**Product**
A battery-driven toy frog, with a baby frog on its back, that swims in the bath and crawls on the floor.

**Who it is for**
- Children from three years. Parents want a toy that really swims and survives rough hands.
- It sells on price: a cheap toy.

**What it must do**
- Float, and swim forward with a frog's kick, 1 to 2 kicks a second in water.
- Crawl forward on a hard floor.
- Start and stop with wet hands; cell changed without tools.

**Power**
- One AA cell (IEC LR6, up to 14.5 mm across and 50.5 mm long), 1.5 V.
- 0.6 W running, 4 hours on an alkaline cell.

**Size and mass**
- At most 230 mm long with the legs back, and 85 mm high standing.
- At most 350 mm across at the limbs' widest, so that it swims in a baby bath.
- At most 180 g with the cell.

**Water**
- Cell and motor stay dry for 30 minutes under 0.3 m of water. That is IP67's test at bath depth, not at 1 m.
- Warm water, soap and shampoo.

**Rough handling**
- A 70 N pull along any limb, or outward on the baby.
- Held by the end of one limb and shaken at 5 g.
- Legs pushed by hand to the ends of their travel.
- Dragged backward on a floor under a hand that presses 30 N on the back.

**Making it**
- 200,000 a year.
- The maker is a plastic toy moulder who assembles by hand.
- Moulds may have two slides at most and no unscrewing drives.

---

**What the bath and the child ask**

Water at 0.3 m presses only 3 kPa, so sealing is a question of joints and not of wall strength. The child sets the strength. I expect about 153 g with the cell, so a 5 g shake is 0.153 × 9.81 × 5 = 7.5 N across a limb. A pull is 70 N along it. Power is tight: 0.6 W at 1.5 V is 0.4 A, and 4 hours take 1.6 Ah from the cell.

**One dry hull, with the gears in the water**

Sealing each limb where it leaves the body needs four moving seals. Sealing one slow crank shaft needs one, but the crank carries the limbs' side load, 13 N at a stall, which pushes a shaft off its lip. I seal the motor's 2 mm shaft instead and let the gears run wet below the hull. A springless lip presses with about 0.45 N; in grease it drags 0.45 × 0.15 × 1 mm = 0.07 mN m, against the motor's rated 0.5. Dry, it could take 0.45, so the seal is packed with grease and has a floor under it.

The cell lies along the spine. The motor stands upright in the head, shaft down, so all gears turn about vertical axes. A lying motor needs a crown, bevel or worm gear to reach a vertical crank.

The hull is two 2 mm ABS shells, bonded at z = 46 with a 1.2 mm tongue. Polypropylene is lighter but does not take a solvent bond.

**One motor for four limbs**

A motor for each side adds a second motor's losses to one small cell, and the two sides drift apart. One crank with a 5 mm throw moves a slider 10 mm, and pins 11 mm from each pivot turn that into asin(5/11) = 27 degrees each way. Left and right cannot fall out of step.

A 130-size motor gives 5,200 rpm at 0.5 mN m. Teeth of 10:36, 12:34 and 10:54 make 55 to 1, hence 94 rpm, or 1.6 kicks a second. With 65 % left after gears and seal, the crank has 0.5 × 55 × 0.65 = 18 mN m, and 64 at a stall.

At mid-stroke the hips turn at about 4.5 rad/s. A paddle shows about 1,700 mm² to the water, 100 mm from the hip: 0.5 × 1,000 × 1.2 × 0.45² × 0.0017 = 0.21 N, or 21 mN m per hip. Both hips ask 42 / 11 = 3.8 N of the slider and 19 mN m of the crank. That is just above the rating, and only at the peak of each kick; the motor slows a little there.

**A leg that pushes one way only**

A stiff leg pushes water forward on its return almost as hard as backward on its kick. The knee therefore swings free between two stops, 38 degrees inward and 7 outward. The kick holds the leg against the outer stop; on the return it trails. The sides of a gap in the thigh are the stops, so they cost no extra piece.

**Crawling**

Three 12 mm one-way wheels carry the frog: one under the slider, one under each thigh. As the legs close, the thigh wheels lock and push. As the slider returns, the front wheel locks and draws the body forward by up to 10 mm. Sixteen ratchet teeth lose at most 22.5 degrees, 2.4 mm at the tread. The thigh wheels' axles lie along the thighs, so these wheels scrub as the body moves straight on.

With the hand's pressure centred about 44 mm ahead of the rump, the front wheel carries two thirds of 31.5 N. At a friction of 0.5 that drags the tread with 10.5 N and loads the pawl, 3.7 mm from the axle, with 10.5 × 6 / 3.7 = 17 N.

**The cap is the switch**

A separate switch is one more hole to seal. The cell needs a screw cap anyway, so the cap carries a brass disc that bridges the cell's plus to a strip in the tube. A quarter turn back opens a 0.5 mm gap. The 18 × 1.5 O-ring, squeezed 20 % in a 20.8 mm bore, stays in that bore for 0.85 of a turn. The battery tube is a closed well, so water that enters with a wet cell does not reach the motor.

**Limbs and their pins**

Each limb turns on a stainless pin with a 3.5 mm shoulder, pressed up into a chassis peg that itself enters the hull. A 70 N pull acts about 2 mm below the chassis and bends the 2.5 mm shank to 70 × 2 / 1.53 = 91 MPa. The same pull on the lower leg leaves 70 / (2 × 2.8 × 3) = 4 MPa beside the knee post.

Across the limb it is tighter. 7.5 N at the paddle's tip, 133 mm from the hip, gives 1.0 N m; with an estimated 26 mm³ at the thigh's root that is 38 MPa, close to what ABS bears.

Lugs under the chassis stop the thighs' levers 0.1 mm beyond the stroke, so there they hold a forced leg before the crank pin does.

**Moulds, strip and wire**

At 200,000 a year, moulds pay for nearly everything. Shells, limbs and chassis are ABS, with 2 degrees of draft on the skin and 0.7 on pegs and bosses. Gears and pawls are acetal, which runs wet without oil. Without unscrewing drives, the neck ring's thread is a single ridge of 350 degrees, and the mould halves meet on a helix along its crest. Two slides form the cap's thread and seal groove. The contact disc, strip and plate are stamped brass, the cap's stud is headed brass and the cell's spring is steel wire, all nickel plated; pins and axles are headed from stainless wire.

Motor, capacitor, seals and screws are bought. Two 28 AWG leads run inside the hull from the tube's potted tabs to the motor and cross no joint. The motor clamp's rear wall stands between those tabs and the steel can.

**Assembly and service**

The slider enters the chassis rails with its wheel fitted; limbs follow, then eight pins, then the three gears from above. In the lower shell go collar, seal, motor, clamp and pinion, then the wired tube, then the upper shell, and the hull is leak-tested. The hull drops onto the chassis pegs and two screws close it. Those two screws also open the gears for cleaning. The bonded hull never opens again, so a worn shaft seal or motor ends the toy.

**Check against the brief**

- Length: met, about 207 mm with the legs straight back.
- Height: met, about 74 mm over the baby.
- Width: met, 291 mm with thighs open and knees out.
- Mass: met on estimate, 153 g. Floating and swimming: to be tested; the frog displaces an estimated 215 cm³.
- Kick rate: to be tested. It is 1.6 a second at the rated load but 1.6 / (1 - 0.5 / 1.8) = 2.2 with none, so a light kick may pass 2; the gears must then be slower.
- Power: met at the rated load, 1.5 × 0.4 = 0.6 W. Four hours: to be tested.
- Tool-free cell change: met by the cap. Switching with wet hands: to be tested.
- Crawling: to be tested, because of the scrub. If that stops the frog, the thigh forks must be turned to point their wheels more nearly ahead.
- 30 minutes at 0.3 m: to be tested. It covers the hull only.
- Warm water, soap and shampoo: to be tested on the stressed ABS round the pressed pins, and on the limbs' new plastic round theirs.
- Survives rough hands: missed, as an ABS limb pulled hard across can snap.
- 70 N along a limb: missed on an open leg with its knee bent 38 degrees. The pull passes 43 × sin 38 = 26.5 mm beside the hip and, with the crank at its end, puts 70 × 26.5 / 9.8 = 189 N on the crank pin, which yields at 149; the slider's missing part, described below, must cover this too. Straight limbs: to be tested. Pivot pin and knee eye hold by calculation, as 304 stainless yields from about 205 MPa and ABS near 40; limb roots, knee post and chassis pegs are not worked out, and must be before release. On the baby: to be tested on the bond.
- 5 g shake: to be tested, as there is hardly any margin.
- Legs forced to their ends: missed, as a leg pushed back from one end can break the crank pin. Also to be tested on the lugs, and on the gears, which a leg loads on its way there.
- Backward drag: to be tested. A grippier floor, or a hand nearer the head, loads the pawl more, so the strength of pawl and ratchet teeth has to be worked out for both.
- AA cell: met, with 14.6 mm of room across at the tube's narrow end, and 53.1 - 50.5 = 2.6 mm left lengthwise for a spring that is about 1.1 mm when flat.
- Moulds: met, with two slides at most and none that unscrews.
- Low price: not costed.

Two weak spots remain. A 70 N pull across a limb bends its root; at the paddle's tip that is 70 × 133 / 26 = 358 MPa, so the ABS can snap and leave a sharp stump in a child's hand. Before release the limbs must be moulded in a stronger, tougher plastic that folds there without breaking, and the pivot pins must hold more, as such a limb may lever them out of their pegs before it folds; which plastic has to be tested, also wet and at the 5 g shake, and it will cost more than ABS. There is no slip clutch, so a leg twisted hard between its stops loads the crank pin and the gears. When the crank stands at an end of its throw, a leg pushed back cannot turn it, and the pin takes the whole push. It has about 11 mm³ where it leaves the hub, 4.8 mm above the slider's middle, so acetal at 65 MPa yields at 65 × 11 / 4.8 = 149 N. The leg's lever has 9.8 mm there, so 149 × 9.8 / 100 = 15 N on the paddle is enough, and a child pushes harder. Before release the slider needs a part that gives way above the 13 N of a stall and well below 149 N, and then springs back; its shape and force have to be worked out, and the gears tested with it. The model has none of these changes yet: it still shows the limbs made for ABS, the pivot pins as they were before any strengthening, and a slider that cannot give way.

design.py (build123d, millimetres) builds the pieces and their assembly, and ends with product, the parts list, where each made piece names the folder of its shop programs. Its other words: bodies: what moves as one, the first standing still; joins: how the copies of a body hold; joints: a tree, each at 0 in the pose drawn; holds_by: the pair that keeps a setting, or hand, or load; flexible: thin and springy; stops: copies that meet at the end of a range; loops: pins that close a linkage; couples: gears, screws, belts and cables; followers: pushed along until they touch; springs: their two ends; cables: drawn only; order: each copy with the way it comes from, and how far; show: about six seconds of the product at work; comes_out: pulls right out; along: threaded on before the wire is fixed; bends: pressed aside as the other moves; yearly: how many are made in a year; spec: the ratings, loads, sizes and flows of such a product; lead: screwed in along its way; drives: what moves each axis; tools: tool points with their payload; balances: it walks, flies, swims or balances; tolerances: datums, sizes and fits that matter, by piece. Part 1 of 2:

FILE: design.py
"""Swimming and crawling frog: one cell, one motor, a crank and a slider that swings four limbs."""

import math
from bisect import bisect
from functools import cache
from itertools import accumulate, pairwise

from build123d import *


# x runs to the frog's right, y forward from the rump, z up from the floor.
DRAFT = 0.7  # degrees, on pegs, bosses and bores
PLAY = 0.2  # running clearance of moulded pieces
PRESS = 0.02  # interference of a pin's plain shank; its rolled knurl stands 0.2 larger and is drawn smooth
GLUE = 0.06  # play of a solvent-bonded seat
ON_BASE = (Align.CENTER, Align.CENTER, Align.MIN)

# Body
SEAM = 46  # the shells part here, through the cell's axis
BELLY = 21.5
WALL = 2
STEP = 1.2  # height of the tongue in the seam
SKIN_DRAFT = 2
BLEND = 0.8  # how softly the swellings run into each other
# x, y, half width, reach back, reach forward, height, depth, fullness across (above, below), fullness along (back, front)
SWELLINGS = {
    "trunk": (0, 31, 30.2, 29.5, 45, 20, 29, (2.2, 2.9), (2.4, 2.2)),
    "haunches": (0, 21, 29.7, 19.7, 22, 12, 27, (2, 2.8), (2.6, 2)),
    "rump": (0, 12, 15.5, 11.6, 14, 15.8, 14, (2, 2), (4, 2)),
    "head": (0, 70, 20, 16, 18, 16, 20, (2.4, 2.6), (2.2, 2.3)),
    "snout": (0, 80, 22, 14, 21.5, 8.8, 22, (2.2, 2.3), (2, 2.1)),
    "nose": (0, 92, 8, 6, 7, 6, 5, (2.4, 2), (2, 2)),
    "cheek": (21, 65, 10.5, 10.5, 11.5, 9, 17, (2, 2.1), (2, 2)),
    "brow": (11.8, 73.5, 11.8, 17, 12, 20.7, 8, (2.3, 2), (2.1, 2.4)),
    "belly": (0, 52, 23, 48.5, 45, 7, 40, (4, 3.6), (5, 3.2)),
}
EYE_AT, EYE_LOOKS, EYE_D, EYE_RISE = (14.2, 79.4, 57.8), (0.3, 0.73, 0.61), 14.6, 3
NOSTRIL_AT = (3.8, 94.5)
MOUTH_WIDTH, MOUTH_DEPTH = 38, 2.8

# Baby frog, in its own frame on the left flank. A limb is a chain of (x, y, lift off the back, half width, height).
BABY_AT, BABY_LEAN, BABY_WALL = (-14, 36, 62.5), 22, 1.7
BABY_TRUNK = [(0.4, -13.6, 1.5, 6.2, 6), (0.4, -8.5, 1.5, 6.2, 6.6), (0, -2.5, 1.5, 4.6, 6.2), (-0.4, 3.2, 2.5, 5.2, 6.2)]
BABY_LIMBS = [
    [(-2.6, 2.2, 7.6, 2.1, 2.7)],  # eyes
    [(1.9, 2.2, 7.8, 2.1, 2.7)],
    [(4.5, -4, 1.5, 2.8, 3.4), (8.5, -3.8, 0.5, 2.7, 3.2), (11.6, -2, 0.8, 2, 3)],  # arms
    [(-5, -2, 1.5, 2.4, 3.4), (-7.6, -4.5, 1.5, 2.1, 3.3), (-7.2, -9.8, 1.2, 1.9, 3.2)],
    [(5.8, -15.5, 2, 2.8, 3.4), (8.2, -19, 1.2, 2.2, 3.2), (8.3, -26, 0.6, 1.8, 2.8)],  # legs
    [(-3.5, -17.5, 1, 3.4, 3.4), (-8, -18.4, 0.8, 2.4, 3), (-8.6, -21, 0.8, 2, 2.8)],
    [(8.8, -28.6, 1, 2, 3), (11.4, -27.4, 0.4, 1.9, 2.6)],  # feet
    [(-8, -23.6, 1, 2, 3), (-10.2, -24.2, 0.4, 1.6, 2.2)],
]

# Cell tube and cap, measured along y; the bore takes an IEC LR6 (AA) cell, 14.5 x 50.5 at most
RING_D, RING_T = 24.5, 3
CAP_D, CAP_FROM, CAP_TO, CAP_RIBS = 21.2, -11.5, -3.8, 18
NECK_D, NECK_LENGTH = (23.4, 23), 11  # the ring's sleeve, which is bonded between the shells
SPIGOT_D, FLANGE_T = (19.35, 19.5), 1.4  # the tube's mouth, which is bonded into that sleeve up to its flange
TUBE_D, TUBE_END, TUBE_WALL = (19.1, 18.1), 60.3, 1.2
BORE_D = (15.6, 14.6)  # at the mouth and at the far end
THREAD_D, THREAD_PITCH, THREAD_DEPTH, THREAD_FROM, PLUG_END = 19, 2, 0.75, 1.5, 5.9
THREAD_PLAY, RIDGE_AT, RIDGE_TURN = 0.12, 2.9, 350  # the ring's thread is one ridge of nearly a full turn
# The cap's thread runs on by this angle past home, and the ring's shoulder lies further off still, so the disc always meets the strip first
THREAD_SPARE, SOCKET_END = 90, 2.1
# an 18 x 1.5 O-ring, stretched 2 % in the cap's groove and squeezed 20 % by the ring's bore
SEAL_D, SEAL_CORD, SEAL_BORE, SEAL_Y, SEAL_LEAD = 18, 1.5, 20.8, -0.4, 0.9
GROOVE_D, GROOVE_W, LAND_D = 18.4, 2, 20.5
DISC_D, DISC_T, DISC_HOLE = 17.3, 0.4, 2.2
STUD_D, STUD_LENGTH, STUD_HEAD = 2, 5, (4, 0.6)
CELL_D, CELL_LENGTH = 14.3, 50.3
STRIP_T, TAB_W, TAB_LENGTH, BEND_R = 0.4, 2, 2.7, 0.35
FOOT_R, FOOT_END = (7.85, 9.45), 128  # the strip's C-shaped foot; it spans that angle each way
PLATE_D, PLATE_T, PLATE_HOLE, PLATE_TAB_R = 11, 0.3, 3.7, 6
SPRING_D, SPRING_WIRE, SPRING_COILS, SPRING_FREE = 4.5, 0.35, 3, 6.5
DISC_FACE = PLUG_END + DISC_T
TUBE_MOUTH = DISC_FACE + STRIP_T
CELL_BASE = DISC_FACE + STUD_HEAD[1] + CELL_LENGTH
SPRING_FITTED = TUBE_END - PLATE_T - CELL_BASE
STRIP_LENGTH = TUBE_END + TAB_LENGTH - DISC_FACE
STRIP_R = (BORE_D[0] / 2, BORE_D[1] / 2 - 0.03)  # of its inner face, at the foot and at the tip
STRIP_BEND = STRIP_R[0] + STRIP_T + BEND_R

# Motor: an FA-130 can, shaft down
MOTOR_Y, MOTOR_Z = 72, 31.3
CAN_D, CAN_FLATS, CAN_LENGTH = 20.1, 15.1, 25
NOSE_D, NOSE_LENGTH, TAIL_D, TAIL_LENGTH = 6.15, 1.6, 10, 2
SHAFT_D, SHAFT_LENGTH, SHAFT_OUT = 2, 36.5, 9.5  # the shaft is plain, as it passes through the seal
PINION_BORE, PINION_BAND = 1.95, (-0.04, 0.03)
TAG_X, TAG_UP, TAG_OUT = 3.5, 22.5, 2.2
CLAMP_X, CLAMP_Z, CLAMP_W, CLAMP_T, SHIELD_T = 15, 39, 12.8, 1.2, 1.1
COLLAR_D, COLLAR_FLANGE = 9, (11, 1.3)
LIP_SEAL_D, LIP_SEAL_W, LIP_D, LIP_T = 6, 2, 1.8, 0.3  # a 2 x 6 x 2 shaft seal without a spring

# Gears, 55 to 1 in three stages
MODULE, SHIFT, BACKLASH = 0.5, 0.3, 0.1
PINION_TEETH, FIRST_TEETH, SECOND_TEETH, CRANK_TEETH = 10, (36, 12), (34, 10), 54
LEVELS = [(19, 21), (21.8, 23.4), (24.3, 26.2)]  # faces of the crank gear, the second wheel and the first wheel, further apart than they float and tilt
GEAR_ROOM = 1.2  # from a wheel's pitch circle to the wall round it
CEILING = 28  # of the gear recess in the belly
CRANK_Y, THROW, CRANK_PIN_D, CRANK_HUB_D, CRANK_STUB_D = 44, 5, 4, 15, 3
SECOND_BEARING = 67  # degrees from x, seen from the crank; this keeps the first gear's pinion outside the crank gear's teeth
POST_D, POST_PLAY = 2.1, 0.13  # at a post's foot; post and bore taper alike
GATE_RELIEF = 0.3  # the second gear's hub and the crank's stub end this much short, so that the belly can't clamp their gates' vestiges

# Chassis and slider
CHASSIS_Z, CHASSIS_T, CHASSIS_RIM, CHASSIS_Y, CHASSIS_SIZE = 17.1, 1.6, 2.4, 49, (80, 34)
CHASSIS_SCREW_Y, PEG_D, PEG_COLLAR_D, PEG_TOP = (13.5, 84.5), 5.4, 7, 28
SLIDER_Z, SLIDER_T, SLIDER_W = 11, 2, 22
SLIDER_TAIL = (18, 12)  # width and length of its narrower rear end
FLANGE_X, FLANGE_Z, FLANGE_LENGTH, RAIL_Y, RAIL_LENGTH, HOOK_LENGTH = 13.6, 15.3, 16, 47.5, 22, 16
HOOK_X, HOOK_Z = (SLIDER_W / 2 + 0.3, FLANGE_X + 0.4), FLANGE_Z - PLAY
PIN_D, PIN_HEAD, PIVOT_SHANK, DRIVE_SHANK = 3.5, (5.2, 1.4), 2.5, 3
PIVOT_GRIP, DRIVE_GRIP = 8, 3.5  # knurled lengths; a pivot pin holds about 370 N, more than its limb can lever
HIP_STOP, HIP_STOP_GAP = (4.8, 2.4, 2.9), 0.1  # length, width and height of the lugs that stop the hips before the crank's play is used up
SCREW_D, SCREW_LENGTH, PILOT_D, CLEAR_D, BOSS_D = 2.2, 8, 1.85, 2.4, 4.6

# Wheels
WHEEL_D, WHEEL_W, TREAD_W, DRUM_D, TREAD_RIBS = 12, 8, 3.4, 9.4, 36
HUB_FLANGE = (10.4, 1)  # one on each side of the tread
AXLE_D, AXLE_LENGTH, AXLE_HEAD = 2, 12, (3.4, 0.8)
RATCHET_TEETH, RATCHET_R, RATCHET_W = 16, (3.6, 4.5), 1.9
RATCHET_HOOK = 3  # degrees by which a tooth's tip overhangs its root, so that the load draws the pawl in
PAWL_AT, PAWL_BITES = (-8.4, 0.6), 117  # its pivot, from the axle; the angle of the tooth that it holds
PAWL_D, PAWL_W = 3.9, 1.2
LEAF_R, LEAF_T, LEAF_ROOT, LEAF_REACH, LEAF_PRESS = 3.4, 0.85, 235, 2.4, 0.25  # the pawl's moulded spring curls round it and presses on the plate above
FRONT_WHEEL_Y, THIGH_WHEEL_AT = 19, 31  # ahead of the cross slot; along the thigh

# Limbs
PIVOT_X, HIP_Y, SHOULDER_Y = 14, 24, 72
LEVER, LEVER_EYE = 11, 5.4  # from a limb's pivot to its drive pin, and the boss round that pin
LIMB_Z, ROOT_TOP, LIMB_WALL = 13.3, 16.8, 1.8
ROOT_RIM, ROOT_POCKET = 1.8, 0.7  # the rim round a root's underside and the depth inside it
ARM_LEVER, THIGH_LEVER = 155, 219  # the levers' directions in the limbs' own frames
# x, y, half width, height: forearm and palm, four webbed fingers, and their round tips
FOREARM = [(16.5, -9, 8.3, 8.6), (23.5, -3.6, 8.6, 8.8), (30.5, 3, 8, 7.8), (36, 9.5, 10, 7.8)]
FINGERS = [
    [(40, 6, 5, 5.4), (47, 3.8, 1.8, 2.4)],
    [(40, 11, 5, 5.4), (45.8, 13.5, 1.8, 2.4)],
    [(37, 13, 5, 5), (38.5, 19, 1.8, 2)],
    [(33, 12, 5, 5.4), (27.8, 16.6, 1.8, 2.4)],
]
FINGERTIPS = [[(49.2, 3, 1.7, 2.9)], [(47.8, 14.3, 1.7, 2.9)], [(39, 21, 1.7, 2.6)], [(25.8, 18, 1.7, 2.9)]]
# corners (x, y, radius) of the flat roots
ARM_ROOT = [(-12.1, 3.3, 1), (-4.4, -7.4, 10), (8, -14.4, 12), (15, -15.5, 2), (20, 1, 2), (10, 4, 10), (1.5, 9, 10), (-10.6, 7.1, 1)]
THIGH_ROOT = [(-7.4, -8.7), (3, -8.2, 12), (14, -11, 20), (24, -12.4, 2), (24, 12.6, 2), (6, 11.5, 20), (-5.2, 6.6, 8), (-10.1, -5.2)]
# the hollow swelling that braces a thigh's dome toward the hip: distance from the hip, half width, top
GUSSET = [(6.8, 1, 16.7), (7.2, 2.4, 18.3), (8.2, 3.6, 19.5), (10, 4.8, 20.1), (12.5, 7, 20.3), (15, 9.4, 20.3), (17.5, 10.8, 20.3), (20, 11.4, 20.3)]
THIGH, DOME_BOSS_AT = 43, 19.5  # from the hip to the knee, and to the front screw
DOME_FROM, DOME_WIDEST, DOME_TO, DOME_R = 11.8, 28, 49.3, 14.6
DOME_Z = LIMB_Z - 0.3  # of the dome's axis
THIGH_PLATE_T = LIMB_Z - SLIDER_Z  # all three wheels hang from one level
KNEE_R, KNEE_RANGE, SHIN_T = 5.2, (-38, 7), 3  # the range is measured from the thigh's line, outward; the closed paddles stay apart
SPUR_RAKE, LIP_ROUND = 16, 0.8
BLADE_WALL, BLADE_THINS = (3, 1.6), (19, 50)  # at the neck and in the spoon, and the stretch between them
# outer edge of the lower leg's flat root, from the spur's tip toward the paddle
SHIN_EDGE = [(-7.4, 19, 1.8), (-4.6, 17.8, 2), (1, 13.2, 10), (11, 11, 30), (20, 10, 1)]
# distance from the knee, then (outward, up) of the paddle's upper lip, its shoulder and its lower lip
BLADE = [
    (4, (-4.6, 15.9), (9, 15.5), (9.2, 14)),
    (11, (-4.8, 17.3), (10.4, 16.1), (10.6, 13.3)),
    (19, (-4.9, 19.7), (12, 16.9), (12.4, 12.2)),
    (28, (-5.6, 23.5), (14.4, 17), (15, 10.2)),
    (37, (-7, 28), (18.6, 17), (19.4, 7.2)),
    (46, (-8.8, 32.2), (22, 17.4), (23, 4.2)),
    (56, (-10.3, 35.4), (22.8, 18), (23.8, 2.4)),
    (65, (-10.8, 36.2), (20.8, 18), (21.8, 2.3)),
    (73, (-10.3, 34.6), (16.8, 17.6), (17.8, 3.6)),
    (80, (-8.6, 30.4), (11.8, 16.8), (12.6, 6)),
    (85, (-6.2, 24.6), (7.2, 15.8), (7.8, 8.6)),
    (88, (-4.1, 19.2), (3.8, 14.8), (4.2, 10.8)),
    (89.3, (-2.7, 16.2), (1.6, 14.2), (1.9, 12)),
    (89.8, (-1.6, 14.4), (0.2, 14), (0.3, 12.8)),
]

CRANK_ANGLE = 69
KNEE_ANGLE = {"right": -17, "left": -6.5}


def polar(r, angle, x=0, y=0):
    return (x + r * math.cos(math.radians(angle)), y + r * math.sin(math.radians(angle)))


def bearing(a, b):
    return math.degrees(math.atan2(b[1] - a[1], b[0] - a[0]))


def post_bore(z):
    """A running fit on a gear post from height z upward."""
    return round(POST_D + POST_PLAY - 2 * (z - CHASSIS_TOP) * math.tan(math.radians(DRAFT)), 2)


def centres(pinion, wheel):
    return MODULE * (pinion + wheel) / 2


CRANK_AT, MOTOR_AT = (0, CRANK_Y), (0, MOTOR_Y)
SECOND_AT = polar(centres(SECOND_TEETH[1], CRANK_TEETH), SECOND_BEARING, *CRANK_AT)
FIRST_REACH = centres(PINION_TEETH, FIRST_TEETH[0])  # the same to the motor and to the second gear
FIRST_AT = polar(FIRST_REACH, bearing(SECOND_AT, MOTOR_AT) + math.degrees(math.acos(math.dist(SECOND_AT, MOTOR_AT) / 2 / FIRST_REACH)), *SECOND_AT)
PIVOTS = [(side * PIVOT_X, y) for y in (HIP_Y, SHOULDER_Y) for side in (1, -1)]
CLAMP_SCREWS = [(side * CLAMP_X, MOTOR_Y) for side in (1, -1)]
CLAMP_H = MOTOR_Z + CAN_LENGTH - CLAMP_Z
CLAMP_LEAN = CLAMP_H * math.tan(math.radians(DRAFT))
CHASSIS_TOP = CHASSIS_Z + CHASSIS_T
SHIN_Z = LIMB_Z + PLAY
FULL_SWING = math.degrees(math.asin(THROW / LEVER))
TREAD_FROM = RATCHET_W + HUB_FLANGE[1] - WHEEL_W / 2
BABY_FRAME = Plane(Pos(BABY_AT) * Rot(0, -BABY_LEAN, 0))
EYE_FRAMES = [Plane((side * EYE_AT[0], *EYE_AT[1:]), z_dir=(side * EYE_LOOKS[0], *EYE_LOOKS[1:])) for side in (1, -1)]
CELL_AXIS = Pos(0, 0, SEAM) * Rot(-90, 0, 0)  # z forward, y down


# Sculpted shapes


def soft_max(values, blend):
    """The greatest of the values, with the corners between them rounded."""
    top = max(values)
    return top + blend * math.log(sum(math.exp((v - top) / blend) for v in values))


def outside(x, y, z, side, inset):
    """About how far a point lies outside the body's skin; z runs from the seam toward that side (1 back, -1 belly)."""
    depths = []
    for at_x, at_y, half, back, front, height, depth, across, along in SWELLINGS.values():
        a, b, c = half - inset, (front if y > at_y else back) - inset, (height if side > 0 else depth) - inset
        n, m = across[side < 0], along[y > at_y]
        for centre in {at_x, -at_x}:
            r = ((abs((x - centre) / a) ** n + (max(z, 0) / c) ** n) ** (m / n) + abs((y - at_y) / b) ** m) ** (1 / m)
            depths.append((1 - r) * math.sqrt(10 * min(a, b)) - z * math.tan(math.radians(SKIN_DRAFT)))
    gap = -soft_max(depths, BLEND)
    return gap if side > 0 else soft_max([gap, z - (SEAM - BELLY + 0.7 - inset)], 1.2)


def on_skin(start, way, side=1, inset=0.0):
    """Where a ray from a point inside the body meets its skin."""
    start, way, near, far = Vector(start), Vector(way).normalized(), 0, 64
    (x, y, z), (dx, dy, dz) = start, way
    while far - near > 1e-6:
        r = (near + far) / 2
        near, far = (near, r) if outside(x + r * dx, y + r * dy, side * (z + r * dz - SEAM), side, inset) > 0 else (r, far)
    return start + way * near


@cache
def skin(side, inset=0.0):
    """Back (1) or belly (-1), lofted through cross sections that run 1.5 past the seam; with inset, the room inside."""

    def point(y, angle):
        across, up = polar(1, angle)
        return on_skin((0, y, SEAM - 1.5 * side), (across, 0, side * up), side, inset)

    rump, nose = on_skin((7, 40, SEAM), (0, -1, 0), side, inset).Y, on_skin((2, 60, SEAM), (0, 1, 0), side, inset).Y
    flank = [point(rump + (nose - rump) * (1 - math.cos(math.pi * k / 200)) / 2, 45) for k in range(201)]
    run = [0, *accumulate((b - a).length for a, b in pairwise(flank))]
    sections = []
    for s in (run[-1] * k / 64 for k in range(65)):
        i = min(bisect(run, s), 200) - 1
        y = flank[i].Y + (flank[i + 1].Y - flank[i].Y) * (s - run[i]) / (run[i + 1] - run[i])
        right = [point(y, angle) for angle in range(0, 91, 5)]
        points = right + [Vector(-p.X, p.Y, p.Z) for p in right[-2::-1]]
        way = (point(y, 0.25) - right[0]) * 20
        arch = Edge.make_spline(points, [way, Vector(way.X, 0, -way.Z)], parameters=list(range(len(points))), scale=False)
        sections.append(Wire([arch, Edge.make_line(points[-1], points[0])]))
    return Solid.make_loft(sections)


@cache
def seam_face(inset, z=SEAM):
    """The body's outline at the seam, that far inside the skin."""
    points = [on_skin((0, 55, SEAM), (*polar(1, angle), 0), 1, inset) for angle in range(-90, 270, 2)]
    return Face(Wire([Edge.make_spline([(p.X, p.Y, z) for p in points], periodic=True)]))


def relief(limbs, floor, step, blend):
    """Rounded limbs that stand along z and flare toward the floor, as one loft. A limb is a chain of (x, y, z, half width, height)."""
    chains = [[[u + (v - u) * k / 10 for u, v in zip(a, b)] for a, b in pairwise(limb) for k in range(10)] + [limb[-1]] for limb in limbs]

    def crown(x, y, at_x, at_y, z, half, height):
        d = math.hypot(x - at_x, y - at_y) / half
        return z + height * (math.sqrt(1 - d * d) if d < 0.96 else 0.28 - 3.43 * (d - 0.96))

    def top(x, y):
        return soft_max([floor, *(max(crown(x, y, *knot) for knot in chain) for chain in chains)], blend)

    def grid(axis):
        low, high = min(k[axis] - k[3] for c in chains for k in c) - 4, max(k[axis] + k[3] for c in chains for k in c) + 4
        return [low + step * i for i in range(math.ceil((high - low) / step) + 1)]

    sections = []
    for x in grid(0):
        points = [Vector(x, y, top(x, y)) for y in grid(1)]
        base = [points[-1], Vector(x, points[-1].Y, floor - 2), Vector(x, points[0].Y, floor - 2), points[0]]
        sections.append(Wire([Edge.make_spline(points, parameters=list(range(len(points)))), *(Edge.make_line(a, b) for a, b in pairwise(base))]))
    return Solid.make_loft(sections)


def baby_seat(x, y):
    """Height of the big frog's back in the baby's frame."""
    return BABY_FRAME.to_local_coords(on_skin(BABY_FRAME.from_local_coords((x, y, -14)), BABY_FRAME.z_dir)).Z


@cache
def baby_form(wall=0.0):
    """The baby before its underside is cut to the back; with wall, the hollow in its trunk."""
    limbs = [BABY_TRUNK] if wall else [BABY_TRUNK, *BABY_LIMBS]
    return relief([[(x, y, baby_seat(x, y) + lift, half - wall, height - wall) for x, y, lift, half, height in limb] for limb in limbs], -12, 0.5, 0.4)


def arm_form(wall=0.0):
    """Forearm and hand; with wall, the hollow under them."""
    limbs = [FOREARM, *(finger[:1] for finger in FINGERS)] if wall else [FOREARM, *FINGERS, *FINGERTIPS]
    return relief([[(x, y, LIMB_Z, half - wall, height - wall) for x, y, half, height in limb] for limb in limbs], LIMB_Z - 3, 0.7, 0.4)


def blade(hollow=False):
    """The paddle, lofted along x, or the hollow under it, which runs out past both lips."""
    sections = []
    for x, lip, shoulder, hem in BLADE:
        lip, shoulder, hem = Vector(x, *lip), Vector(x, *shoulder), Vector(x, *hem)
        if hollow:
            fall, (neck, spoon), (start, end) = (lip - shoulder).normalized(), BLADE_WALL, BLADE_THINS
            skirt = spoon * (1 + 0.15 * (x / BLADE[-1][0]) ** 6)
            wall = skirt + (neck - spoon) * min(max((end - x) / (end - start), 0), 1)
            lip, shoulder = lip + fall - Vector(0, 0, wall / abs(fall.Y)), shoulder - Vector(0, skirt, wall * (1 / abs(fall.Y) - fall.Z))
            hem = Vector(x, hem.Y - skirt + 0.2, hem.Z - 2 - wall + skirt)
        corner, under, over = Vector(x, lip.Y, hem.Z), lip - (0, 0, LIP_ROUND), lip + (shoulder - lip).normalized() * LIP_ROUND
        arch = Edge.make_bezier(over, lip + (shoulder - lip) * 0.8, hem + (shoulder - hem) * 0.8, hem)
        sections.append(Wire([arch, Edge.make_line(hem, corner), Edge.make_line(corner, under), Edge.make_bezier(under, lip, over)]))
    return Solid.make_loft(sections)


def gusset(wall=0.0):
    """The swelling ahead of a thigh's dome, lofted through arches; with wall, the hollow under it."""
    sections, base = [], LIMB_Z - 0.5 if wall else ROOT_TOP - 1
    for x, half, top in GUSSET[2:-2] if wall else GUSSET:
        x, half, crown = x + wall / 2, half - wall / 2, base + (top - wall - base) / 0.75
        left, right = Vector(x, half, base), Vector(x, -half, base)
        sections.append(Wire([Edge.make_bezier(left, (x, 0.8 * half, crown), (x, -0.8 * half, crown), right), Edge.make_line(right, left)]))
    return Solid.make_loft(sections)


def egg(wall=0.0):
    """Half the outline of a thigh's dome, beside the thigh's line."""
    front, widest, back = (DOME_FROM + wall, 0), (DOME_WIDEST, DOME_R - wall), (DOME_TO - wall, 0)
    with BuildSketch() as half:
        with BuildLine():
            Bezier(front, (front[0], 0.6 * widest[1]), (0.4 * DOME_WIDEST + 0.6 * front[0], widest[1]), widest)
            Bezier(widest, (0.42 * DOME_WIDEST + 0.58 * back[0], widest[1]), (back[0], 0.54 * widest[1]), back)
            Line(back, front)
        make_face()
    return half.sketch


def oval(inset, z):
    """The dome's whole outline at height z, that far inside its skin."""
    with BuildSketch(Plane.XY.offset(z)) as outline:
        add(egg(inset))
        mirror(about=Plane.XZ)
    return outline.sketch


# Features that several pieces share


def peg(d, z0, z1, mode=Mode.ADD, draft=DRAFT):
    """A round peg or hole at each current location, d across at z0 and narrowing toward z1."""
    length = abs(z1 - z0)
    with Locations(Location((0, 0, z0), (0 if z1 > z0 else 180, 0, 0))):
        if draft:
            Cone(d / 2, d / 2 - length * math.tan(math.radians(draft)), length, align=ON_BASE, mode=mode)
        else:
            Cylinder(d / 2, length, align=ON_BASE, mode=mode)


def bore(d, z0, z1, lead=0.0):
    """A parallel hole from z0 to z1 at each current location, with a lead-in at z0."""
    peg(d, z0, z1, Mode.SUBTRACT, 0)
    if lead:
        peg(d + 2 * lead, z0, z0 + math.copysign(1.2 * lead, z1 - z0), Mode.SUBTRACT, 45)


def rounded(corners):
    """A face through corners (x, y) or (x, y, radius)."""
    face = Face(Wire.make_polygon([c[:2] for c in corners]))
    for x, y, radius in (c for c in corners if len(c) == 3):
        face = face.fillet_2d(radius, [face.vertices().sort_by_distance((x, y, 0))[0]])
    return face if face.normal_at().Z > 0 else -face


def turned(corners, mode=Mode.ADD):
    """Revolves corners (r, z) or (r, z, radius) about z."""
    revolve(Plane.XZ * rounded(corners), Axis.Z, mode=mode)


def teeth(count, shift, z):
    """An involute spur gear's face at height z: 20 degree pressure angle, one tooth on +x."""
    pitch, pressure = MODULE * count / 2, math.radians(20)
    base, tip, root = pitch * math.cos(pressure), pitch + MODULE * (1 + shift), pitch - MODULE * (1.25 - shift)

    def half_tooth(r):
        roll = math.acos(min(base / r, 1))
        thick = MODULE * (math.pi / 2 + 2 * shift * math.tan(pressure)) - BACKLASH / 2
        return math.degrees(thick / (2 * pitch) + math.tan(pressure) - pressure - math.tan(roll) + roll)

    flank, edges = [max(base, root), (max(base, root) + tip) / 2, tip], []
    for middle in (360 * k / count for k in range(count)):
        rising, falling = ([Vector(*polar(r, middle + way * half_tooth(r)), z) for r in flank[::-way]] for way in (-1, 1))
        edges += [Edge.make_three_point_arc(*rising), Edge.make_line(rising[-1], falling[0]), Edge.make_three_point_arc(*falling)]
        gap = [(flank[0], middle + half_tooth(root)), (flank[0], middle + 360 / count - half_tooth(root))]
        if root < base:
            gap[1:1] = [(root, angle) for _, angle in gap]
        edges += [Edge.make_line((*polar(*a), z), (*polar(*b), z)) for a, b in pairwise(gap)]
    return Face(Wire(edges))


def can_face(gap, z):
    """The motor can's outline about its axis, grown by gap."""
    with BuildSketch(Plane.XY.offset(z)) as can:
        Circle(CAN_D / 2 + gap)
        Rectangle(2 * CAN_D, CAN_FLATS + 2 * gap, mode=Mode.INTERSECT)
    return can.sketch


def recess_face(gap):
    """The gear recess in the belly, grown by gap."""
    with BuildSketch(Plane.XY.offset(BELLY - 1)) as recess:
        with Locations((0, CRANK_Y + 2)):
            RectangleRounded(29 + 2 * gap, 33 + 2 * gap, 2 + gap)
        for at, count in ((FIRST_AT, FIRST_TEETH[0]), (SECOND_AT, SECOND_TEETH[0])):
            with Locations(at):
                Circle(MODULE * count / 2 + GEAR_ROOM + gap)
        with Locations((0, MOTOR_Y - 1)):
            RectangleRounded(19.6 + 2 * gap, 16 + 2 * gap, 3 + gap)
    return recess.sketch


def neck_hole():
    """The neck ring's seat in the rump, half in each shell."""
    r, fall = (NECK_D[0] + GLUE) / 2, (NECK_D[0] - NECK_D[1]) / 2 / NECK_LENGTH
    return CELL_AXIS * Solid.make_cone(r + 25 * fall, r - 9 * fall, 34, Plane.XY.offset(-25))


def smile():
    """The mouth seen from the front, drawn out along y."""
    with BuildPart() as mouth:
        with BuildSketch(Plane.XZ.offset(-EYE_AT[1])):
            with BuildLine():
                lip = ThreePointArc((-MOUTH_WIDTH / 2, SEAM + 0.5), (0, SEAM - MOUTH_DEPTH), (MOUTH_WIDTH / 2, SEAM + 0.5))
                Line(lip @ 1, lip @ 0)
            make_face()
        extrude(amount=50, dir=(0, 1, 0))
    return mouth.part


def rim_cut():
    """Takes the outer half off the lower shell's rim: this leaves the tongue, and dips at the snout into the mouth."""
    with BuildPart() as cut:
        with Locations((0, 50, SEAM)):
            Box(120, 160, 5, align=ON_BASE)
        add(smile())
        loft([seam_face(WALL / 2 - 0.12, SEAM - 6), seam_face(WALL / 2 + 0.12, SEAM + 6)], ruled=True, mode=Mode.SUBTRACT)
    return cut.part


def eye_seat(gap):
    """A flat seat with a shallow rim that centres the eye, grown by gap."""
    r = EYE_D / 2 + 0.1 + 0.3 * gap
    with BuildPart() as seat:
        turned([(0, -gap), (r, -gap), (r + 1.2 + 0.4 * gap, 0.6 - gap), (r + 7 + 1.5 * gap, 6), (0, 6)])
    return seat.part


def peg_tips():
    """Where the baby's pegs end in the back."""
    return [(x, y, baby_seat(x, y) - 0.7) for x, y, *_ in BABY_TRUNK[::3]]


def baby_pegs():
    """Two pegs that hang in the baby's hollow and locate it on the back."""
    with BuildPart() as pegs:
        for tip, (*_, lift, _, height) in zip(peg_tips(), BABY_TRUNK[::3]):
            with Locations(tip):
                peg(2.5, lift + height - 0.8, 0.5)
                peg(2.3, 0.5, 0, draft=38)
    return pegs.part


def knee_gap(reach=26):
    """The gap under the dome. Its two sides are the knee's stops: the spur meets one, the leg's inner edge the other."""
    outer, inner = 180 + SPUR_RAKE + KNEE_RANGE[1], 270 + KNEE_RANGE[0]
    corner = polar(KNEE_R / math.cos(math.radians(inner - outer) / 2), (inner + outer) / 2, THIGH)
    a, b = polar(reach, outer - 90, *corner), polar(reach, inner + 90, *corner)
    return Solid.extrude(Pos(0, 0, LIMB_Z - 1) * rounded([corner, b, (THIGH + reach, b[1]), (THIGH + reach, a[1]), a]), (0, 0, ROOT_TOP - LIMB_Z + 1))


def limb_root(corners, lever, solid_to):
    """A limb's flat root, with a thrust pad at the pivot and the lever for the drive pin; beyond solid_to its underside is sunk inside a rim."""
    pin = polar(LEVER, lever)
    with BuildPart() as root:
        for z in (LIMB_Z, ROOT_TOP):
            with BuildSketch(Plane.XY.offset(z)):
                add(rounded(corners))
                offset(amount=-0.01 - (z - LIMB_Z) * math.tan(math.radians(DRAFT)))
        loft(ruled=True)
        with BuildSketch(Plane.XY.offset(LIMB_Z)):
            add(rounded(corners))
            offset(amount=-ROOT_RIM)
            split(bisect_by=Plane.YZ.offset(solid_to))
        extrude(amount=ROOT_POCKET, mode=Mode.SUBTRACT)
        with Locations(pin):
            peg(LEVER_EYE, LIMB_Z, ROOT_TOP)
            bore(DRIVE_SHANK - PRESS, LIMB_Z, ROOT_TOP, 0.1)
        peg(7, ROOT_TOP, CHASSIS_Z - 0.15, draft=0)
        peg(PIN_D + PLAY + 0.1, CHASSIS_Z, LIMB_Z, Mode.SUBTRACT)
    return root.part


def wheel_fork(top):
    """Two lugs that hang from a plate and carry the axle and the pawl's pin; the wheel rolls toward +x."""
    axle, pawl = (0, WHEEL_D / 2), (PAWL_AT[0], WHEEL_D / 2 + PAWL_AT[1])
    inner, outer = WHEEL_W / 2 + PLAY, AXLE_LENGTH / 2 + 0.1
    with BuildPart() as fork:
        with BuildSketch(Plane.XY.offset(top)):
            with GridLocations(0, inner + outer, 1, 2):
                Rectangle(40, outer - inner)
        extrude(amount=-top + 2, taper=DRAFT)
        side = [(3.6, top), (3.2, axle[1] - 3, 2.8), (-2, axle[1] - 3, 3), (pawl[0] - 2.6, pawl[1] - 2.6, 2.2), (pawl[0] - 2.9, top)]
        extrude(Plane.XZ * rounded(side), 10, both=True, mode=Mode.INTERSECT)
        with Locations(Plane.XZ), Locations(axle, pawl):
            bore(AXLE_D - PRESS, -10, 10)
    return fork.part


def wheel_window(at):
    """The opening in a plate over a wheel."""
    return Solid.make_box(WHEEL_W + 1, WHEEL_W + 2 * PLAY, 4, Plane((-WHEEL_W / 2 - 0.5, -WHEEL_W / 2 - PLAY, SLIDER_Z - 0.5))).moved(at)


def mirrored(piece):
    with BuildPart() as other:
        add(piece.mirror(Plane.XZ))
    return other.part


# The sealed body


def make_upper_shell():
    with BuildPart() as room:
        add(skin(1, WALL))
        with Locations(*EYE_FRAMES):
            add(eye_seat(WALL - 0.2), mode=Mode.SUBTRACT)
    with BuildPart() as shell:
        add(skin(1))
        split(bisect_by=Plane.XY.offset(SEAM))
        with Locations(*EYE_FRAMES):
            add(eye_seat(0), mode=Mode.SUBTRACT)
        with Locations(*(on_skin((side * NOSTRIL_AT[0], NOSTRIL_AT[1], SEAM), (0, 0, 1)) + (0, 0.4, 1.6) for side in (1, -1))):
            Sphere(2.2, rotation=(90, 0, 0), mode=Mode.SUBTRACT)  # nostrils
        with Locations(BABY_FRAME), Locations(*peg_tips()):
            Cone(0.8, 2.4, 2, align=ON_BASE, mode=Mode.SUBTRACT)  # seats for the baby's pegs
        add(room.part, mode=Mode.SUBTRACT)
        extrude(seam_face(WALL / 2 - 0.05, SEAM - 1), STEP + 1.1, dir=(0, 0, 1), mode=Mode.SUBTRACT)  # rebate for the tongue
        add(neck_hole(), mode=Mode.SUBTRACT)
    return shell.part


def make_lower_shell():
    floor, roof = BELLY + WALL, CEILING + 1.6
    with BuildPart() as room:  # all of its features are inside
        add(skin(-1, WALL))
        split(bisect_by=Plane.XY.offset(floor))
        extrude(recess_face(1.6), roof - BELLY + 1, taper=DRAFT, mode=Mode.SUBTRACT)
        with Locations(*PIVOTS):
            peg(PEG_D + 3.4, BELLY, PEG_TOP + 2, Mode.SUBTRACT)
        with Locations(*((0, y) for y in CHASSIS_SCREW_Y)):
            peg(10.6, BELLY, floor + 1.4, Mode.SUBTRACT)
            peg(BOSS_D + 0.3, BELLY, BELLY + SCREW_LENGTH + 2.2, Mode.SUBTRACT)
        with Locations(*CLAMP_SCREWS):
            peg(BOSS_D + 0.4, BELLY, CLAMP_Z, Mode.SUBTRACT)
        with Locations(CRANK_AT):
            peg(CRANK_STUB_D + 3, CEILING, roof + 0.6, Mode.SUBTRACT)
        # motor pocket
        extrude(Pos(MOTOR_AT) * can_face(1.6, BELLY), CLAMP_Z - 1.5 - BELLY, taper=DRAFT, mode=Mode.SUBTRACT)
        extrude(Pos(MOTOR_AT) * can_face(0.05, MOTOR_Z), CLAMP_Z - MOTOR_Z, taper=-DRAFT)
        # cradle for the tube
        with BuildSketch(Plane.XY.offset(CEILING)):
            with Locations((0, TUBE_END - 7)):
                Rectangle(18, 1.6)
        extrude(amount=SEAM - 4 - CEILING, taper=DRAFT, mode=Mode.SUBTRACT)
        with Locations(CELL_AXIS), Locations((0, 0, TUBE_END - 8)):
            Cylinder(TUBE_D[1] / 2 + 0.14, 2, align=ON_BASE)
    with BuildPart() as shell:
        add(skin(-1))
        split(bisect_by=Plane.XY.offset(BELLY))
        split(bisect_by=Plane.XY.offset(SEAM + STEP), keep=Keep.BOTTOM)
        add(room.part, mode=Mode.SUBTRACT)
        add(rim_cut(), mode=Mode.SUBTRACT)  # tongue and mouth
        add(neck_hole(), mode=Mode.SUBTRACT)
        # the belly's features
        extrude(recess_face(0), CEILING - BELLY + 1, taper=DRAFT, mode=Mode.SUBTRACT)
        with Locations(*PIVOTS):
            peg(PEG_D + 0.15, BELLY - 1, PEG_TOP + 0.4, Mode.SUBTRACT)
        with Locations(*((0, y) for y in CHASSIS_SCREW_Y)):
            bore(7.4, BELLY - 1, BELLY + 1.5)
            peg(PILOT_D, BELLY + 1.5, BELLY + SCREW_LENGTH + 0.7, Mode.SUBTRACT)
        with Locations(FIRST_AT, SECOND_AT):
            peg(BOSS_D, CEILING, LEVELS[2][1] + PLAY)
            bore(post_bore(LEVELS[2][1]), LEVELS[2][1] + PLAY, CEILING + 0.1, 0.3)
        with Locations(CRANK_AT):
            peg(CRANK_STUB_D + 2.6, CEILING, LEVELS[2][1] - 0.5)
            bore(CRANK_STUB_D + PLAY, LEVELS[2][1] - 0.5, CEILING + 0.6, 0.3)
        with Locations(MOTOR_AT):
            bore(COLLAR_D + GLUE, CEILING, MOTOR_Z, 0.3)
        with Locations(*CLAMP_SCREWS):
            peg(PILOT_D, CLAMP_Z, CLAMP_Z - SCREW_LENGTH, Mode.SUBTRACT)
    return shell.part


def make_eye():
    r, inner = EYE_D / 2, EYE_D / 2 - 1.4
    with BuildPart() as eye:
        with BuildSketch(Plane.XZ):
            with BuildLine():
                Polyline((inner, 0.6), (inner, 0), (r, 0), (r, 0.8))
                TangentArc((0, EYE_RISE + 0.8), (r, 0.8), tangent=(1, 0))
                Line((0, EYE_RISE + 0.8), (0, EYE_RISE - 0.5))
                TangentArc((0, EYE_RISE - 0.5), (inner, 0.6), tangent=(1, 0))
            make_face()
        revolve(axis=Axis.Z)
    return eye.part


def make_baby_frog():
    with BuildPart() as baby:
        add(baby_form())
        split(bisect_by=Plane.XY.offset(-11))
        add(BABY_FRAME.to_local_coords(skin(1)), mode=Mode.SUBTRACT)
        add(baby_form(BABY_WALL), mode=Mode.SUBTRACT)
        add(baby_pegs())
    return baby.part


def thread_turn(corners, degrees, start=0):
    """A section (r, z) swept along the cap's right-hand thread from that angle on; at angle 0 its z = 0 lies at RIDGE_AT."""
    path = Edge.make_helix(THREAD_PITCH, THREAD_PITCH * degrees / 360, THREAD_D / 2)
    turn = sweep(Plane.XZ * rounded(corners), path, is_frenet=True, mode=Mode.PRIVATE)
    return Pos(0, 0, RIDGE_AT + THREAD_PITCH * start / 360) * Rot(0, 0, start) * turn


def make_neck_ring():
    nut, crest = THREAD_D / 2 + THREAD_PLAY, THREAD_D / 2 - THREAD_DEPTH + THREAD_PLAY
    with BuildPart() as ring:
        outer = [(RING_D / 2 - 0.1, -RING_T, 0.6), (RING_D / 2, 0), (NECK_D[0] / 2, 0), (NECK_D[1] / 2, NECK_LENGTH)]
        seat = [((SPIGOT_D[1] + GLUE) / 2 + 0.3, NECK_LENGTH), ((SPIGOT_D[1] + GLUE) / 2, NECK_LENGTH - 0.3), ((SPIGOT_D[0] + GLUE) / 2, TUBE_MOUTH), (nut, RIDGE_AT + THREAD_PITCH)]
        socket = [(nut, SOCKET_END), (SEAL_BORE / 2 - 0.03, SOCKET_END), (SEAL_BORE / 2 + 0.04, SEAL_LEAD - RING_T), (SEAL_BORE / 2 + 0.5, -RING_T)]
        turned(outer + seat + socket)
        add(thread_turn([(crest, -0.3), (crest + 1, -0.7), (crest + 1, 0.7), (crest, 0.3)], RIDGE_TURN))
    return ring.part


def make_battery_tube():  # a closed well, whose two slots are potted round the tabs
    end, flange, stub = TUBE_END + TUBE_WALL, NECK_LENGTH + FLANGE_T, (PLATE_HOLE - PLAY) / 2
    with BuildPart() as tube:
        mouth = [(BORE_D[0] / 2, TUBE_MOUTH), (SPIGOT_D[0] / 2, TUBE_MOUTH), (SPIGOT_D[1] / 2, NECK_LENGTH)]
        outer = [(NECK_D[1] / 2 - 0.6, NECK_LENGTH), (NECK_D[1] / 2 - 0.65, flange), (TUBE_D[0] / 2, flange, 0.5), (TUBE_D[1] / 2, end, 0.5), (0, end)]
        inner = [(0, TUBE_END - 1.2), (stub - 0.3, TUBE_END - 1.2), (stub, TUBE_END - 0.9), (stub, TUBE_END), (BORE_D[1] / 2, TUBE_END)]
        turned(mouth + outer + inner)
        # groove for the return strip, and slots for both tabs
        with BuildSketch(Plane.XY.offset(TUBE_MOUTH)):
            with Locations((0, 1.5 - STRIP_BEND)):
                Rectangle(TAB_W + 1.6, 3)
        with BuildSketch(Plane.XY.offset(TUBE_END)):
            with Locations((0, 1.4 - STRIP_R[1] - STRIP_T)):
                Rectangle(TAB_W + PLAY, 3)
        loft(mode=Mode.SUBTRACT)
        with BuildSketch(Plane.XY.offset(TUBE_END)):
            with Locations((0, -STRIP_R[1] - 0.4)):
                Rectangle(TAB_W + PLAY, 1)
            with Locations((-PLATE_TAB_R - PLATE_T / 2, 0)):
                Rectangle(1, TAB_W + PLAY)
        extrude(amount=TUBE_WALL, mode=Mode.SUBTRACT)
    return tube.part


def make_cap():
    r, plug, land, root = CAP_D / 2, THREAD_D / 2, LAND_D / 2, GROOVE_D / 2
    back, front = SEAL_Y - GROOVE_W / 2, SEAL_Y + GROOVE_W / 2
    with BuildPart() as cap:
        grip = [(0, CAP_FROM + 0.6), (r - 1.4, CAP_FROM + 0.6), (r - 1.1, CAP_FROM), (r - 0.15, CAP_FROM, 0.4), (r, CAP_TO), (land + 0.03, CAP_TO + 0.5)]
        seal = [(land, back), (root, back), (root, front), (land, front), (land, THREAD_FROM - 0.3), (land - 0.3, THREAD_FROM)]
        tip = [(plug, THREAD_FROM), (plug, PLUG_END - 0.4), (plug - 0.4, PLUG_END), (plug - 1.9, PLUG_END)]
        hollow = [(plug - 2.1, CAP_FROM + 2.4, 0.8), (STUD_D + 0.25, CAP_FROM + 2.4), (STUD_D + 0.05, PLUG_END), (0, PLUG_END)]
        turned(grip + seal + tip + hollow)
        with PolarLocations(r - 0.8, CAP_RIBS, 10):
            peg(2.9, CAP_TO, CAP_FROM + 0.7, draft=4)
        bore(STUD_D - PRESS, PLUG_END, PLUG_END - STUD_LENGTH + DISC_T, 0.15)
        peg(STUD_D - PRESS, PLUG_END - STUD_LENGTH + DISC_T, CAP_FROM + 2.8, Mode.SUBTRACT, 1.5)
        # the thread's groove, three quarters of a turn at a time; screwed home, its front flank bears on the ring's ridge
        groove = [(plug - THREAD_DEPTH, -0.43), (plug + 0.25, -0.83), (plug + 0.25, 0.67), (plug - THREAD_DEPTH, 0.27)]
        for start in range(-THREAD_SPARE, 720, 270):
            add(thread_turn(groove, 270, start), mode=Mode.SUBTRACT)
    return cap.part


def make_cap_disc():
    with BuildPart() as disc:
        Cylinder(DISC_D / 2, DISC_T, align=ON_BASE)
        Hole(DISC_HOLE / 2)
    return disc.part


def rivet_profile(d, length, head):
    """A pin with a flat head; z = 0 is the head's underside."""
    (across, t), r = head, d / 2
    return [(0, t), (across / 2 - 0.3, t), (across / 2, t - 0.3), (across / 2, 0), (r, 0), (r, 0.3 - length), (r - 0.2, -length), (0, -length)]


def make_contact_stud():
    with BuildPart() as stud:
        turned(rivet_profile(STUD_D, STUD_LENGTH, STUD_HEAD))
    return stud.part


def strip_outline(tail_end):
    """The foot, and the tail as far as tail_end. Each arc is a corner between its two tangents."""

    def arc(r, start, end):
        return (*polar(r / math.cos(math.radians(end - start) / 2), 180 - (start + end) / 2), r - 0.05)

    (inner, outer), w = FOOT_R, TAB_W / 2
    notch = math.degrees(math.asin((w + 0.8) / inner))
    rim = [(-outer, 0), arc(outer, 0, 70), polar(outer, 110), arc(outer, 70, FOOT_END), polar(outer, 180 - FOOT_END)]
    hole = [polar(inner, 180 - FOOT_END), arc(inner, 70, FOOT_END), polar(inner, 110), arc(inner, notch, 70), polar(inner, 180 - notch)]
    half = rim[1:] + hole + [(-STRIP_BEND, w + 0.8), (-STRIP_BEND, w), (tail_end, w)]
    return rim[:1] + half + [(x, -y, *radius) for x, y, *radius in half[::-1]]


def make_return_strip():
    root, tip = -STRIP_R[0], -STRIP_R[1]
    with BuildPart() as strip:
        extrude(rounded(strip_outline(0.005 - STRIP_BEND)), STRIP_T)
        tail = [(-STRIP_BEND - 0.2, 0), (root, 0, BEND_R + STRIP_T), (tip, STRIP_LENGTH), (tip - STRIP_T, STRIP_LENGTH), (root - STRIP_T, STRIP_T, BEND_R), (-STRIP_BEND - 0.2, STRIP_T)]
        extrude(Plane.XZ * rounded(tail), TAB_W / 2, both=True)
    return strip.part


def plate_outline(tab_end):
    r, tab = PLATE_D / 2, TAB_W / 2
    half = [(-r, r - 2, 1), (2 - r, r - 1, 1), (r - 2, r - 1, 1), (r - 0.5, tab + 1, 0.5), (r - 0.5, tab, 0.3), (tab_end, tab)]
    return half + [(x, -y, *radius) for x, y, *radius in half[::-1]]


def make_minus_plate():
    bend = PLATE_TAB_R - BEND_R
    with BuildPart() as plate:
        extrude(rounded(plate_outline(bend)), PLATE_T)
        Hole(PLATE_HOLE / 2)
        outer, tip = PLATE_TAB_R + PLATE_T, PLATE_T + TAB_LENGTH
        tab = [(bend - 0.2, 0), (outer, 0, BEND_R + PLATE_T), (outer, tip), (PLATE_TAB_R, tip), (PLATE_TAB_R, PLATE_T, BEND_R), (bend - 0.2, PLATE_T)]
        extrude(Plane.XZ * rounded(tab), TAB_W / 2, both=True)
    return plate.part


def make_contact_spring():
    with BuildPart() as spring:
        Cylinder(SPRING_D / 2, SPRING_FITTED, align=ON_BASE)
        Hole(SPRING_D / 2 - SPRING_WIRE)
    return spring.part


def clamp_room(front):
    """The room for the can under the clamp, from its rear wall to y = front."""
    with BuildPart() as room:
        for z, lean in ((0, CLAMP_LEAN), (CLAMP_H, 0)):
            with BuildSketch(Plane.XY.offset(z)):
                with Locations((0, front)):
                    Rectangle(CAN_D + PLAY + 2 * lean, front + CAN_FLATS / 2 + 0.03 + lean, align=(Align.CENTER, Align.MAX))
        loft()
    return room.part


def make_motor_clamp():  # its rear wall shields the steel can from the battery's tabs and their solder
    leg, foot = (CAN_D + PLAY) / 2 + CLAMP_T, CLAMP_X + 3
    with BuildPart() as clamp:
        with BuildSketch():
            RectangleRounded(2 * foot + 0.4, CLAMP_W + 0.5, 2.5)
            Rectangle(2 * leg + 2, CAN_FLATS / 2 + 0.03 + SHIELD_T + CLAMP_LEAN, align=(Align.CENTER, Align.MAX))
        extrude(amount=CLAMP_H + CLAMP_T, taper=DRAFT)
        hat = [(foot, 0), (foot, CLAMP_T), (leg + CLAMP_LEAN, CLAMP_T, 0.4), (leg, CLAMP_H + CLAMP_T, 1)]
        extrude(Plane.XZ * rounded(hat + [(-x, z, *radius) for x, z, *radius in hat[::-1]]), CLAMP_W, both=True, mode=Mode.INTERSECT)
        add(clamp_room(CLAMP_W), mode=Mode.SUBTRACT)
        bore(TAIL_D + PLAY, CLAMP_H, CLAMP_H + CLAMP_T)
        with GridLocations(2 * CLAMP_X, 0, 2, 1):
            bore(CLEAR_D, 0, CLAMP_T)
    return clamp.part


def make_seal_collar():  # centres the motor's nose and holds the seal; its floor keeps the grease in
    (d, t), top, shaft = COLLAR_FLANGE, MOTOR_Z - CEILING, SHAFT_D / 2 + 0.15
    nose, seat, gland = NOSE_D / 2 + 0.03, LIP_SEAL_D / 2 - 0.05, top - NOSE_LENGTH
    with BuildPart() as collar:
        outer = [(shaft, -t), (d / 2, -t, 0.4), (d / 2, 0), (COLLAR_D / 2, 0), (COLLAR_D / 2 - 0.02, top - 0.4), (COLLAR_D / 2 - 0.3, top)]
        turned(outer + [(nose + 0.3, top), (nose, top - 0.3), (nose, gland), (seat, gland - 0.4), (seat, gland - LIP_SEAL_W), (shaft, gland - LIP_SEAL_W)])
    return collar.part


# The drive


def make_pinion():
    low, high = MOTOR_Z - SHAFT_OUT + 0.3, LEVELS[2][1] + 0.1
    with BuildPart() as pinion:
        extrude(teeth(PINION_TEETH, SHIFT, low), high - low)
        bore(PINION_BORE, high, low, 0.2)
    return pinion.part


def post_hole(z0, z1):
    """A gear's bore, which tapers with its post, with a lead-in below."""
    peg(post_bore(z0), z0, z1, Mode.SUBTRACT)
    peg(post_bore(z0) + 0.4, z0, z0 + 0.24, Mode.SUBTRACT, 45)


def make_first_gear():
    low, high = LEVELS[2]
    with BuildPart() as gear:
        extrude(teeth(FIRST_TEETH[0], -SHIFT, low), high - low)
        extrude(teeth(FIRST_TEETH[1], SHIFT, low), LEVELS[1][0] - 0.1 - low)
        post_hole(LEVELS[1][0] - 0.1, high)
    return gear.part


def make_second_gear():
    (low, high), hub = LEVELS[1], LEVELS[2][1] - GATE_RELIEF
    with BuildPart() as gear:
        extrude(teeth(SECOND_TEETH[0], -SHIFT, low), high - low)
        extrude(teeth(SECOND_TEETH[1], SHIFT, low), LEVELS[0][0] - 0.2 - low)
        peg(3.9, high, hub, draft=0)
        post_hole(LEVELS[0][0] - 0.2, hub)
    return gear.part


def make_crank_gear():
    (low, high), stub = LEVELS[0], CEILING - GATE_RELIEF
    with BuildPart() as gear:
        extrude(teeth(CRANK_TEETH, -SHIFT, low), high - low)
        peg(CRANK_HUB_D, low, CHASSIS_Z - 0.3, draft=0)
        peg(CRANK_HUB_D - 2.6, CHASSIS_Z - 0.3, low, Mode.SUBTRACT)
        peg(CRANK_STUB_D + 2.4, high, LEVELS[2][1] - 0.5 - PLAY)
        peg(CRANK_STUB_D, high, stub, draft=0)
        peg(CRANK_STUB_D, stub, stub + 0.3, draft=45)
        peg(2, low, LEVELS[2][0] - 0.5, Mode.SUBTRACT)
        with Locations((THROW, 0)):
            peg(CRANK_PIN_D + 0.9, low, SLIDER_Z + SLIDER_T + 0.4)
            peg(CRANK_PIN_D, low, SLIDER_Z, draft=0)
            peg(CRANK_PIN_D, SLIDER_Z, SLIDER_Z - 0.3, draft=45)
            peg(1.8, high, SLIDER_Z + 1.5, Mode.SUBTRACT, 1.5)
    return gear.part


def hook_window(side):
    """The opening over a rail's hook, which the mould needs to form it."""
    with BuildPart() as window:
        with BuildSketch(Plane.XY.offset(HOOK_Z)):
            with Locations((side * sum(HOOK_X) / 2, RAIL_Y)):
                Rectangle(HOOK_X[1] - HOOK_X[0], HOOK_LENGTH + 0.4)
        extrude(amount=CHASSIS_TOP - HOOK_Z, taper=-DRAFT)
    return window.part

def make_chassis():
    (length, width), (lip, rail), hook = CHASSIS_SIZE, HOOK_X, HOOK_Z
    with BuildPart() as chassis:
        with BuildSketch(Plane.XY.offset(CHASSIS_Z)):
            with Locations((0, CHASSIS_Y)):
                SlotOverall(length, width, rotation=90)
        extrude(amount=BELLY - CHASSIS_Z, taper=DRAFT)
        with BuildSketch(Plane.XY.offset(CHASSIS_TOP)):
            with Locations((0, CHASSIS_Y)):
                SlotOverall(length - 2 * CHASSIS_RIM, width - 2 * CHASSIS_RIM, rotation=90)
            # room for the second wheel's teeth, a collar round each peg, a rib between the hip pegs and a gusset ahead of each
            with Locations(SECOND_AT):
                Circle(MODULE * SECOND_TEETH[0] / 2 + GEAR_ROOM)
            with Locations(*PIVOTS):
                Circle(PEG_COLLAR_D / 2, mode=Mode.SUBTRACT)
            with Locations((0, HIP_Y)):
                Rectangle(width, 1.6, mode=Mode.SUBTRACT)
            for side in (1, -1):
                add(rounded([(side * (PIVOT_X - 2.4), HIP_Y), (side * width / 2, HIP_Y), (side * width / 2, HIP_Y + 22)]), mode=Mode.SUBTRACT)
        extrude(amount=BELLY - CHASSIS_TOP, taper=-DRAFT, mode=Mode.SUBTRACT)
        # hooked rails for the slider
        for side in (1, -1):
            wall = [(rail - 0.2, CHASSIS_Z), (width / 2 - 0.4, CHASSIS_Z), (width / 2 - 1, hook - 1.4), (rail - 0.05, hook - 1.4)]
            ledge = [(lip + 0.1, hook), (rail + 1, hook), (rail + 1, hook - 1.4), (lip + 0.1, hook - 1.4)]
            for section, reach in ((wall, RAIL_LENGTH / 2), (ledge, HOOK_LENGTH / 2)):
                extrude(Plane.XZ.offset(-RAIL_Y) * rounded([(side * x, z) for x, z in section]), reach, both=True)
            add(hook_window(side), mode=Mode.SUBTRACT)
        # the hips' stops: each thigh's lever meets a lug at both ends of its swing
        with BuildSketch(Plane.XY.offset(CHASSIS_Z)):
            for way in (1, -1):
                heading = way * (90 - FULL_SWING)
                eye = polar(LEVER, 180 - way * FULL_SWING, PIVOT_X, HIP_Y)
                with Locations(polar(LEVER_EYE / 2 + HIP_STOP_GAP + HIP_STOP[0] / 2, heading, *eye)):
                    SlotOverall(*HIP_STOP[:2], rotation=heading)
            mirror(about=Plane.YZ)
        extrude(amount=HIP_STOP[2], dir=(0, 0, -1))
        with Locations(*PIVOTS):
            peg(PEG_D + 0.05, CHASSIS_TOP, PEG_TOP - 0.4)
            peg(PEG_D - 0.4, PEG_TOP - 0.4, PEG_TOP, draft=45)
            # the pin's seat: its knurl bites in the drafted mouth and the parallel length, and its tip has room beyond
            bore(PIVOT_SHANK - PRESS, CHASSIS_Z, CHASSIS_Z + PIVOT_GRIP, 0.25)
            peg(PIVOT_SHANK + 0.07, CHASSIS_Z, CHASSIS_Z + PIVOT_GRIP, Mode.SUBTRACT, 0.55)
            peg(PIVOT_SHANK - PRESS, CHASSIS_Z + PIVOT_GRIP, PEG_TOP - 1.5, Mode.SUBTRACT, 5)
        with Locations(*((0, y) for y in CHASSIS_SCREW_Y)):
            peg(7.2, CHASSIS_TOP, BELLY + 1.5)
            peg(4.9, CHASSIS_Z, BELLY, Mode.SUBTRACT)
            bore(CLEAR_D, BELLY, BELLY + 1.5)
        with Locations(FIRST_AT):
            peg(3.6, CHASSIS_TOP, LEVELS[1][0] - 0.2)
        with Locations(FIRST_AT, SECOND_AT):
            peg(POST_D, CHASSIS_TOP, CEILING - 0.5)
            peg(POST_D - 0.25, CEILING - 0.5, CEILING - 0.2, draft=45)
        with Locations(CRANK_AT):
            peg(CRANK_HUB_D + 3, CHASSIS_TOP, LEVELS[0][0] - 0.1, draft=0)
            bore(CRANK_HUB_D + PLAY, LEVELS[0][0] - 0.1, CHASSIS_Z, 0.3)
        with Locations(MOTOR_AT):
            bore(7, CHASSIS_Z, CHASSIS_TOP)  # drain
    return chassis.part


SLIDER_FORK = Pos(0, FRONT_WHEEL_Y) * Rot(0, 0, 90)
THIGH_FORK = Pos(THIGH_WHEEL_AT, 0) * Rot(0, 0, 90)


def make_slider():
    rows, edge = (HIP_Y - CRANK_Y, SHOULDER_Y - CRANK_Y), SLIDER_W / 2
    rear, front, tail = rows[0] - 4.5, rows[1] + 4.5, SLIDER_TAIL[0] / 2
    near, far = PIVOT_X - LEVER, PIVOT_X - math.sqrt(LEVER**2 - THROW**2)
    with BuildPart() as slider:
        with BuildSketch(Plane.XY.offset(SLIDER_Z)):
            half = [(tail, rear, 1.5), (tail, rear + SLIDER_TAIL[1], 0.8), (edge, rear + SLIDER_TAIL[1] + 1, 0.8), (edge, front, 2)]
            add(rounded(half + [(-x, y, radius) for x, y, radius in half[::-1]]))
            RectangleRounded(2 * THROW + CRANK_PIN_D + 1.4, CRANK_PIN_D + PLAY, 0.8, mode=Mode.SUBTRACT)
            with Locations(*((side * (near + far) / 2, y) for y in rows for side in (1, -1))):
                RectangleRounded(far - near + PIN_D + 0.8, PIN_D + PLAY, 0.8, mode=Mode.SUBTRACT)
        extrude(amount=SLIDER_T)
        runner = [(edge - 1.5, SLIDER_Z), (edge + 0.1, SLIDER_Z), (edge + 0.16, FLANGE_Z), (FLANGE_X, FLANGE_Z), (FLANGE_X, CHASSIS_Z - 0.1), (edge - 1.4, CHASSIS_Z - 0.1)]
        for side in (1, -1):
            extrude(Plane.XZ.offset(CRANK_Y - RAIL_Y) * rounded([(side * x, z) for x, z in runner]), FLANGE_LENGTH / 2, both=True)
        add(wheel_window(SLIDER_FORK), mode=Mode.SUBTRACT)
        with Locations(SLIDER_FORK):
            add(wheel_fork(SLIDER_Z))
    return slider.part


def pin_profile(shoulder, shank):
    """A shoulder pin, from its domed head down its shank, a list of (diameter, z); z = 0 is the shoulder's end."""
    (head, t), under = PIN_HEAD, -shoulder
    dome = [(0, under - t), (0.2 * head, under - t), (0.38 * head, under - 0.75 * t), (head / 2, under - 0.35 * t)]
    return dome + [(head / 2, under), (PIN_D / 2, under), (PIN_D / 2, 0), (shank[0][0] / 2, 0), *((d / 2, z) for d, z in shank), (0, shank[-1][1])]


PIVOT_PIN = (CHASSIS_Z - LIMB_Z + 0.15, [(PIVOT_SHANK, PIVOT_GRIP), (PIVOT_SHANK - 0.5, PIVOT_GRIP + 0.4)])
DRIVE_PIN = (LIMB_Z - SLIDER_Z + 0.15, [(DRIVE_SHANK, DRIVE_GRIP - 0.4), (DRIVE_SHANK - 0.5, DRIVE_GRIP - 0.1)])


def make_pivot_pin():
    with BuildPart() as pin:
        turned(pin_profile(*PIVOT_PIN))
    return pin.part


def make_drive_pin():
    with BuildPart() as pin:
        turned(pin_profile(*DRIVE_PIN))
    return pin.part


# The limbs: each right one is built about its pivot, and the left one is its mirror image


@cache
def make_right_arm():
    with BuildPart() as arm:
        add(arm_form())
        split(bisect_by=Plane.XY.offset(LIMB_Z))
        add(limb_root(ARM_ROOT, ARM_LEVER, solid_to=5))
        add(arm_form(LIMB_WALL), mode=Mode.SUBTRACT)
    return arm.part
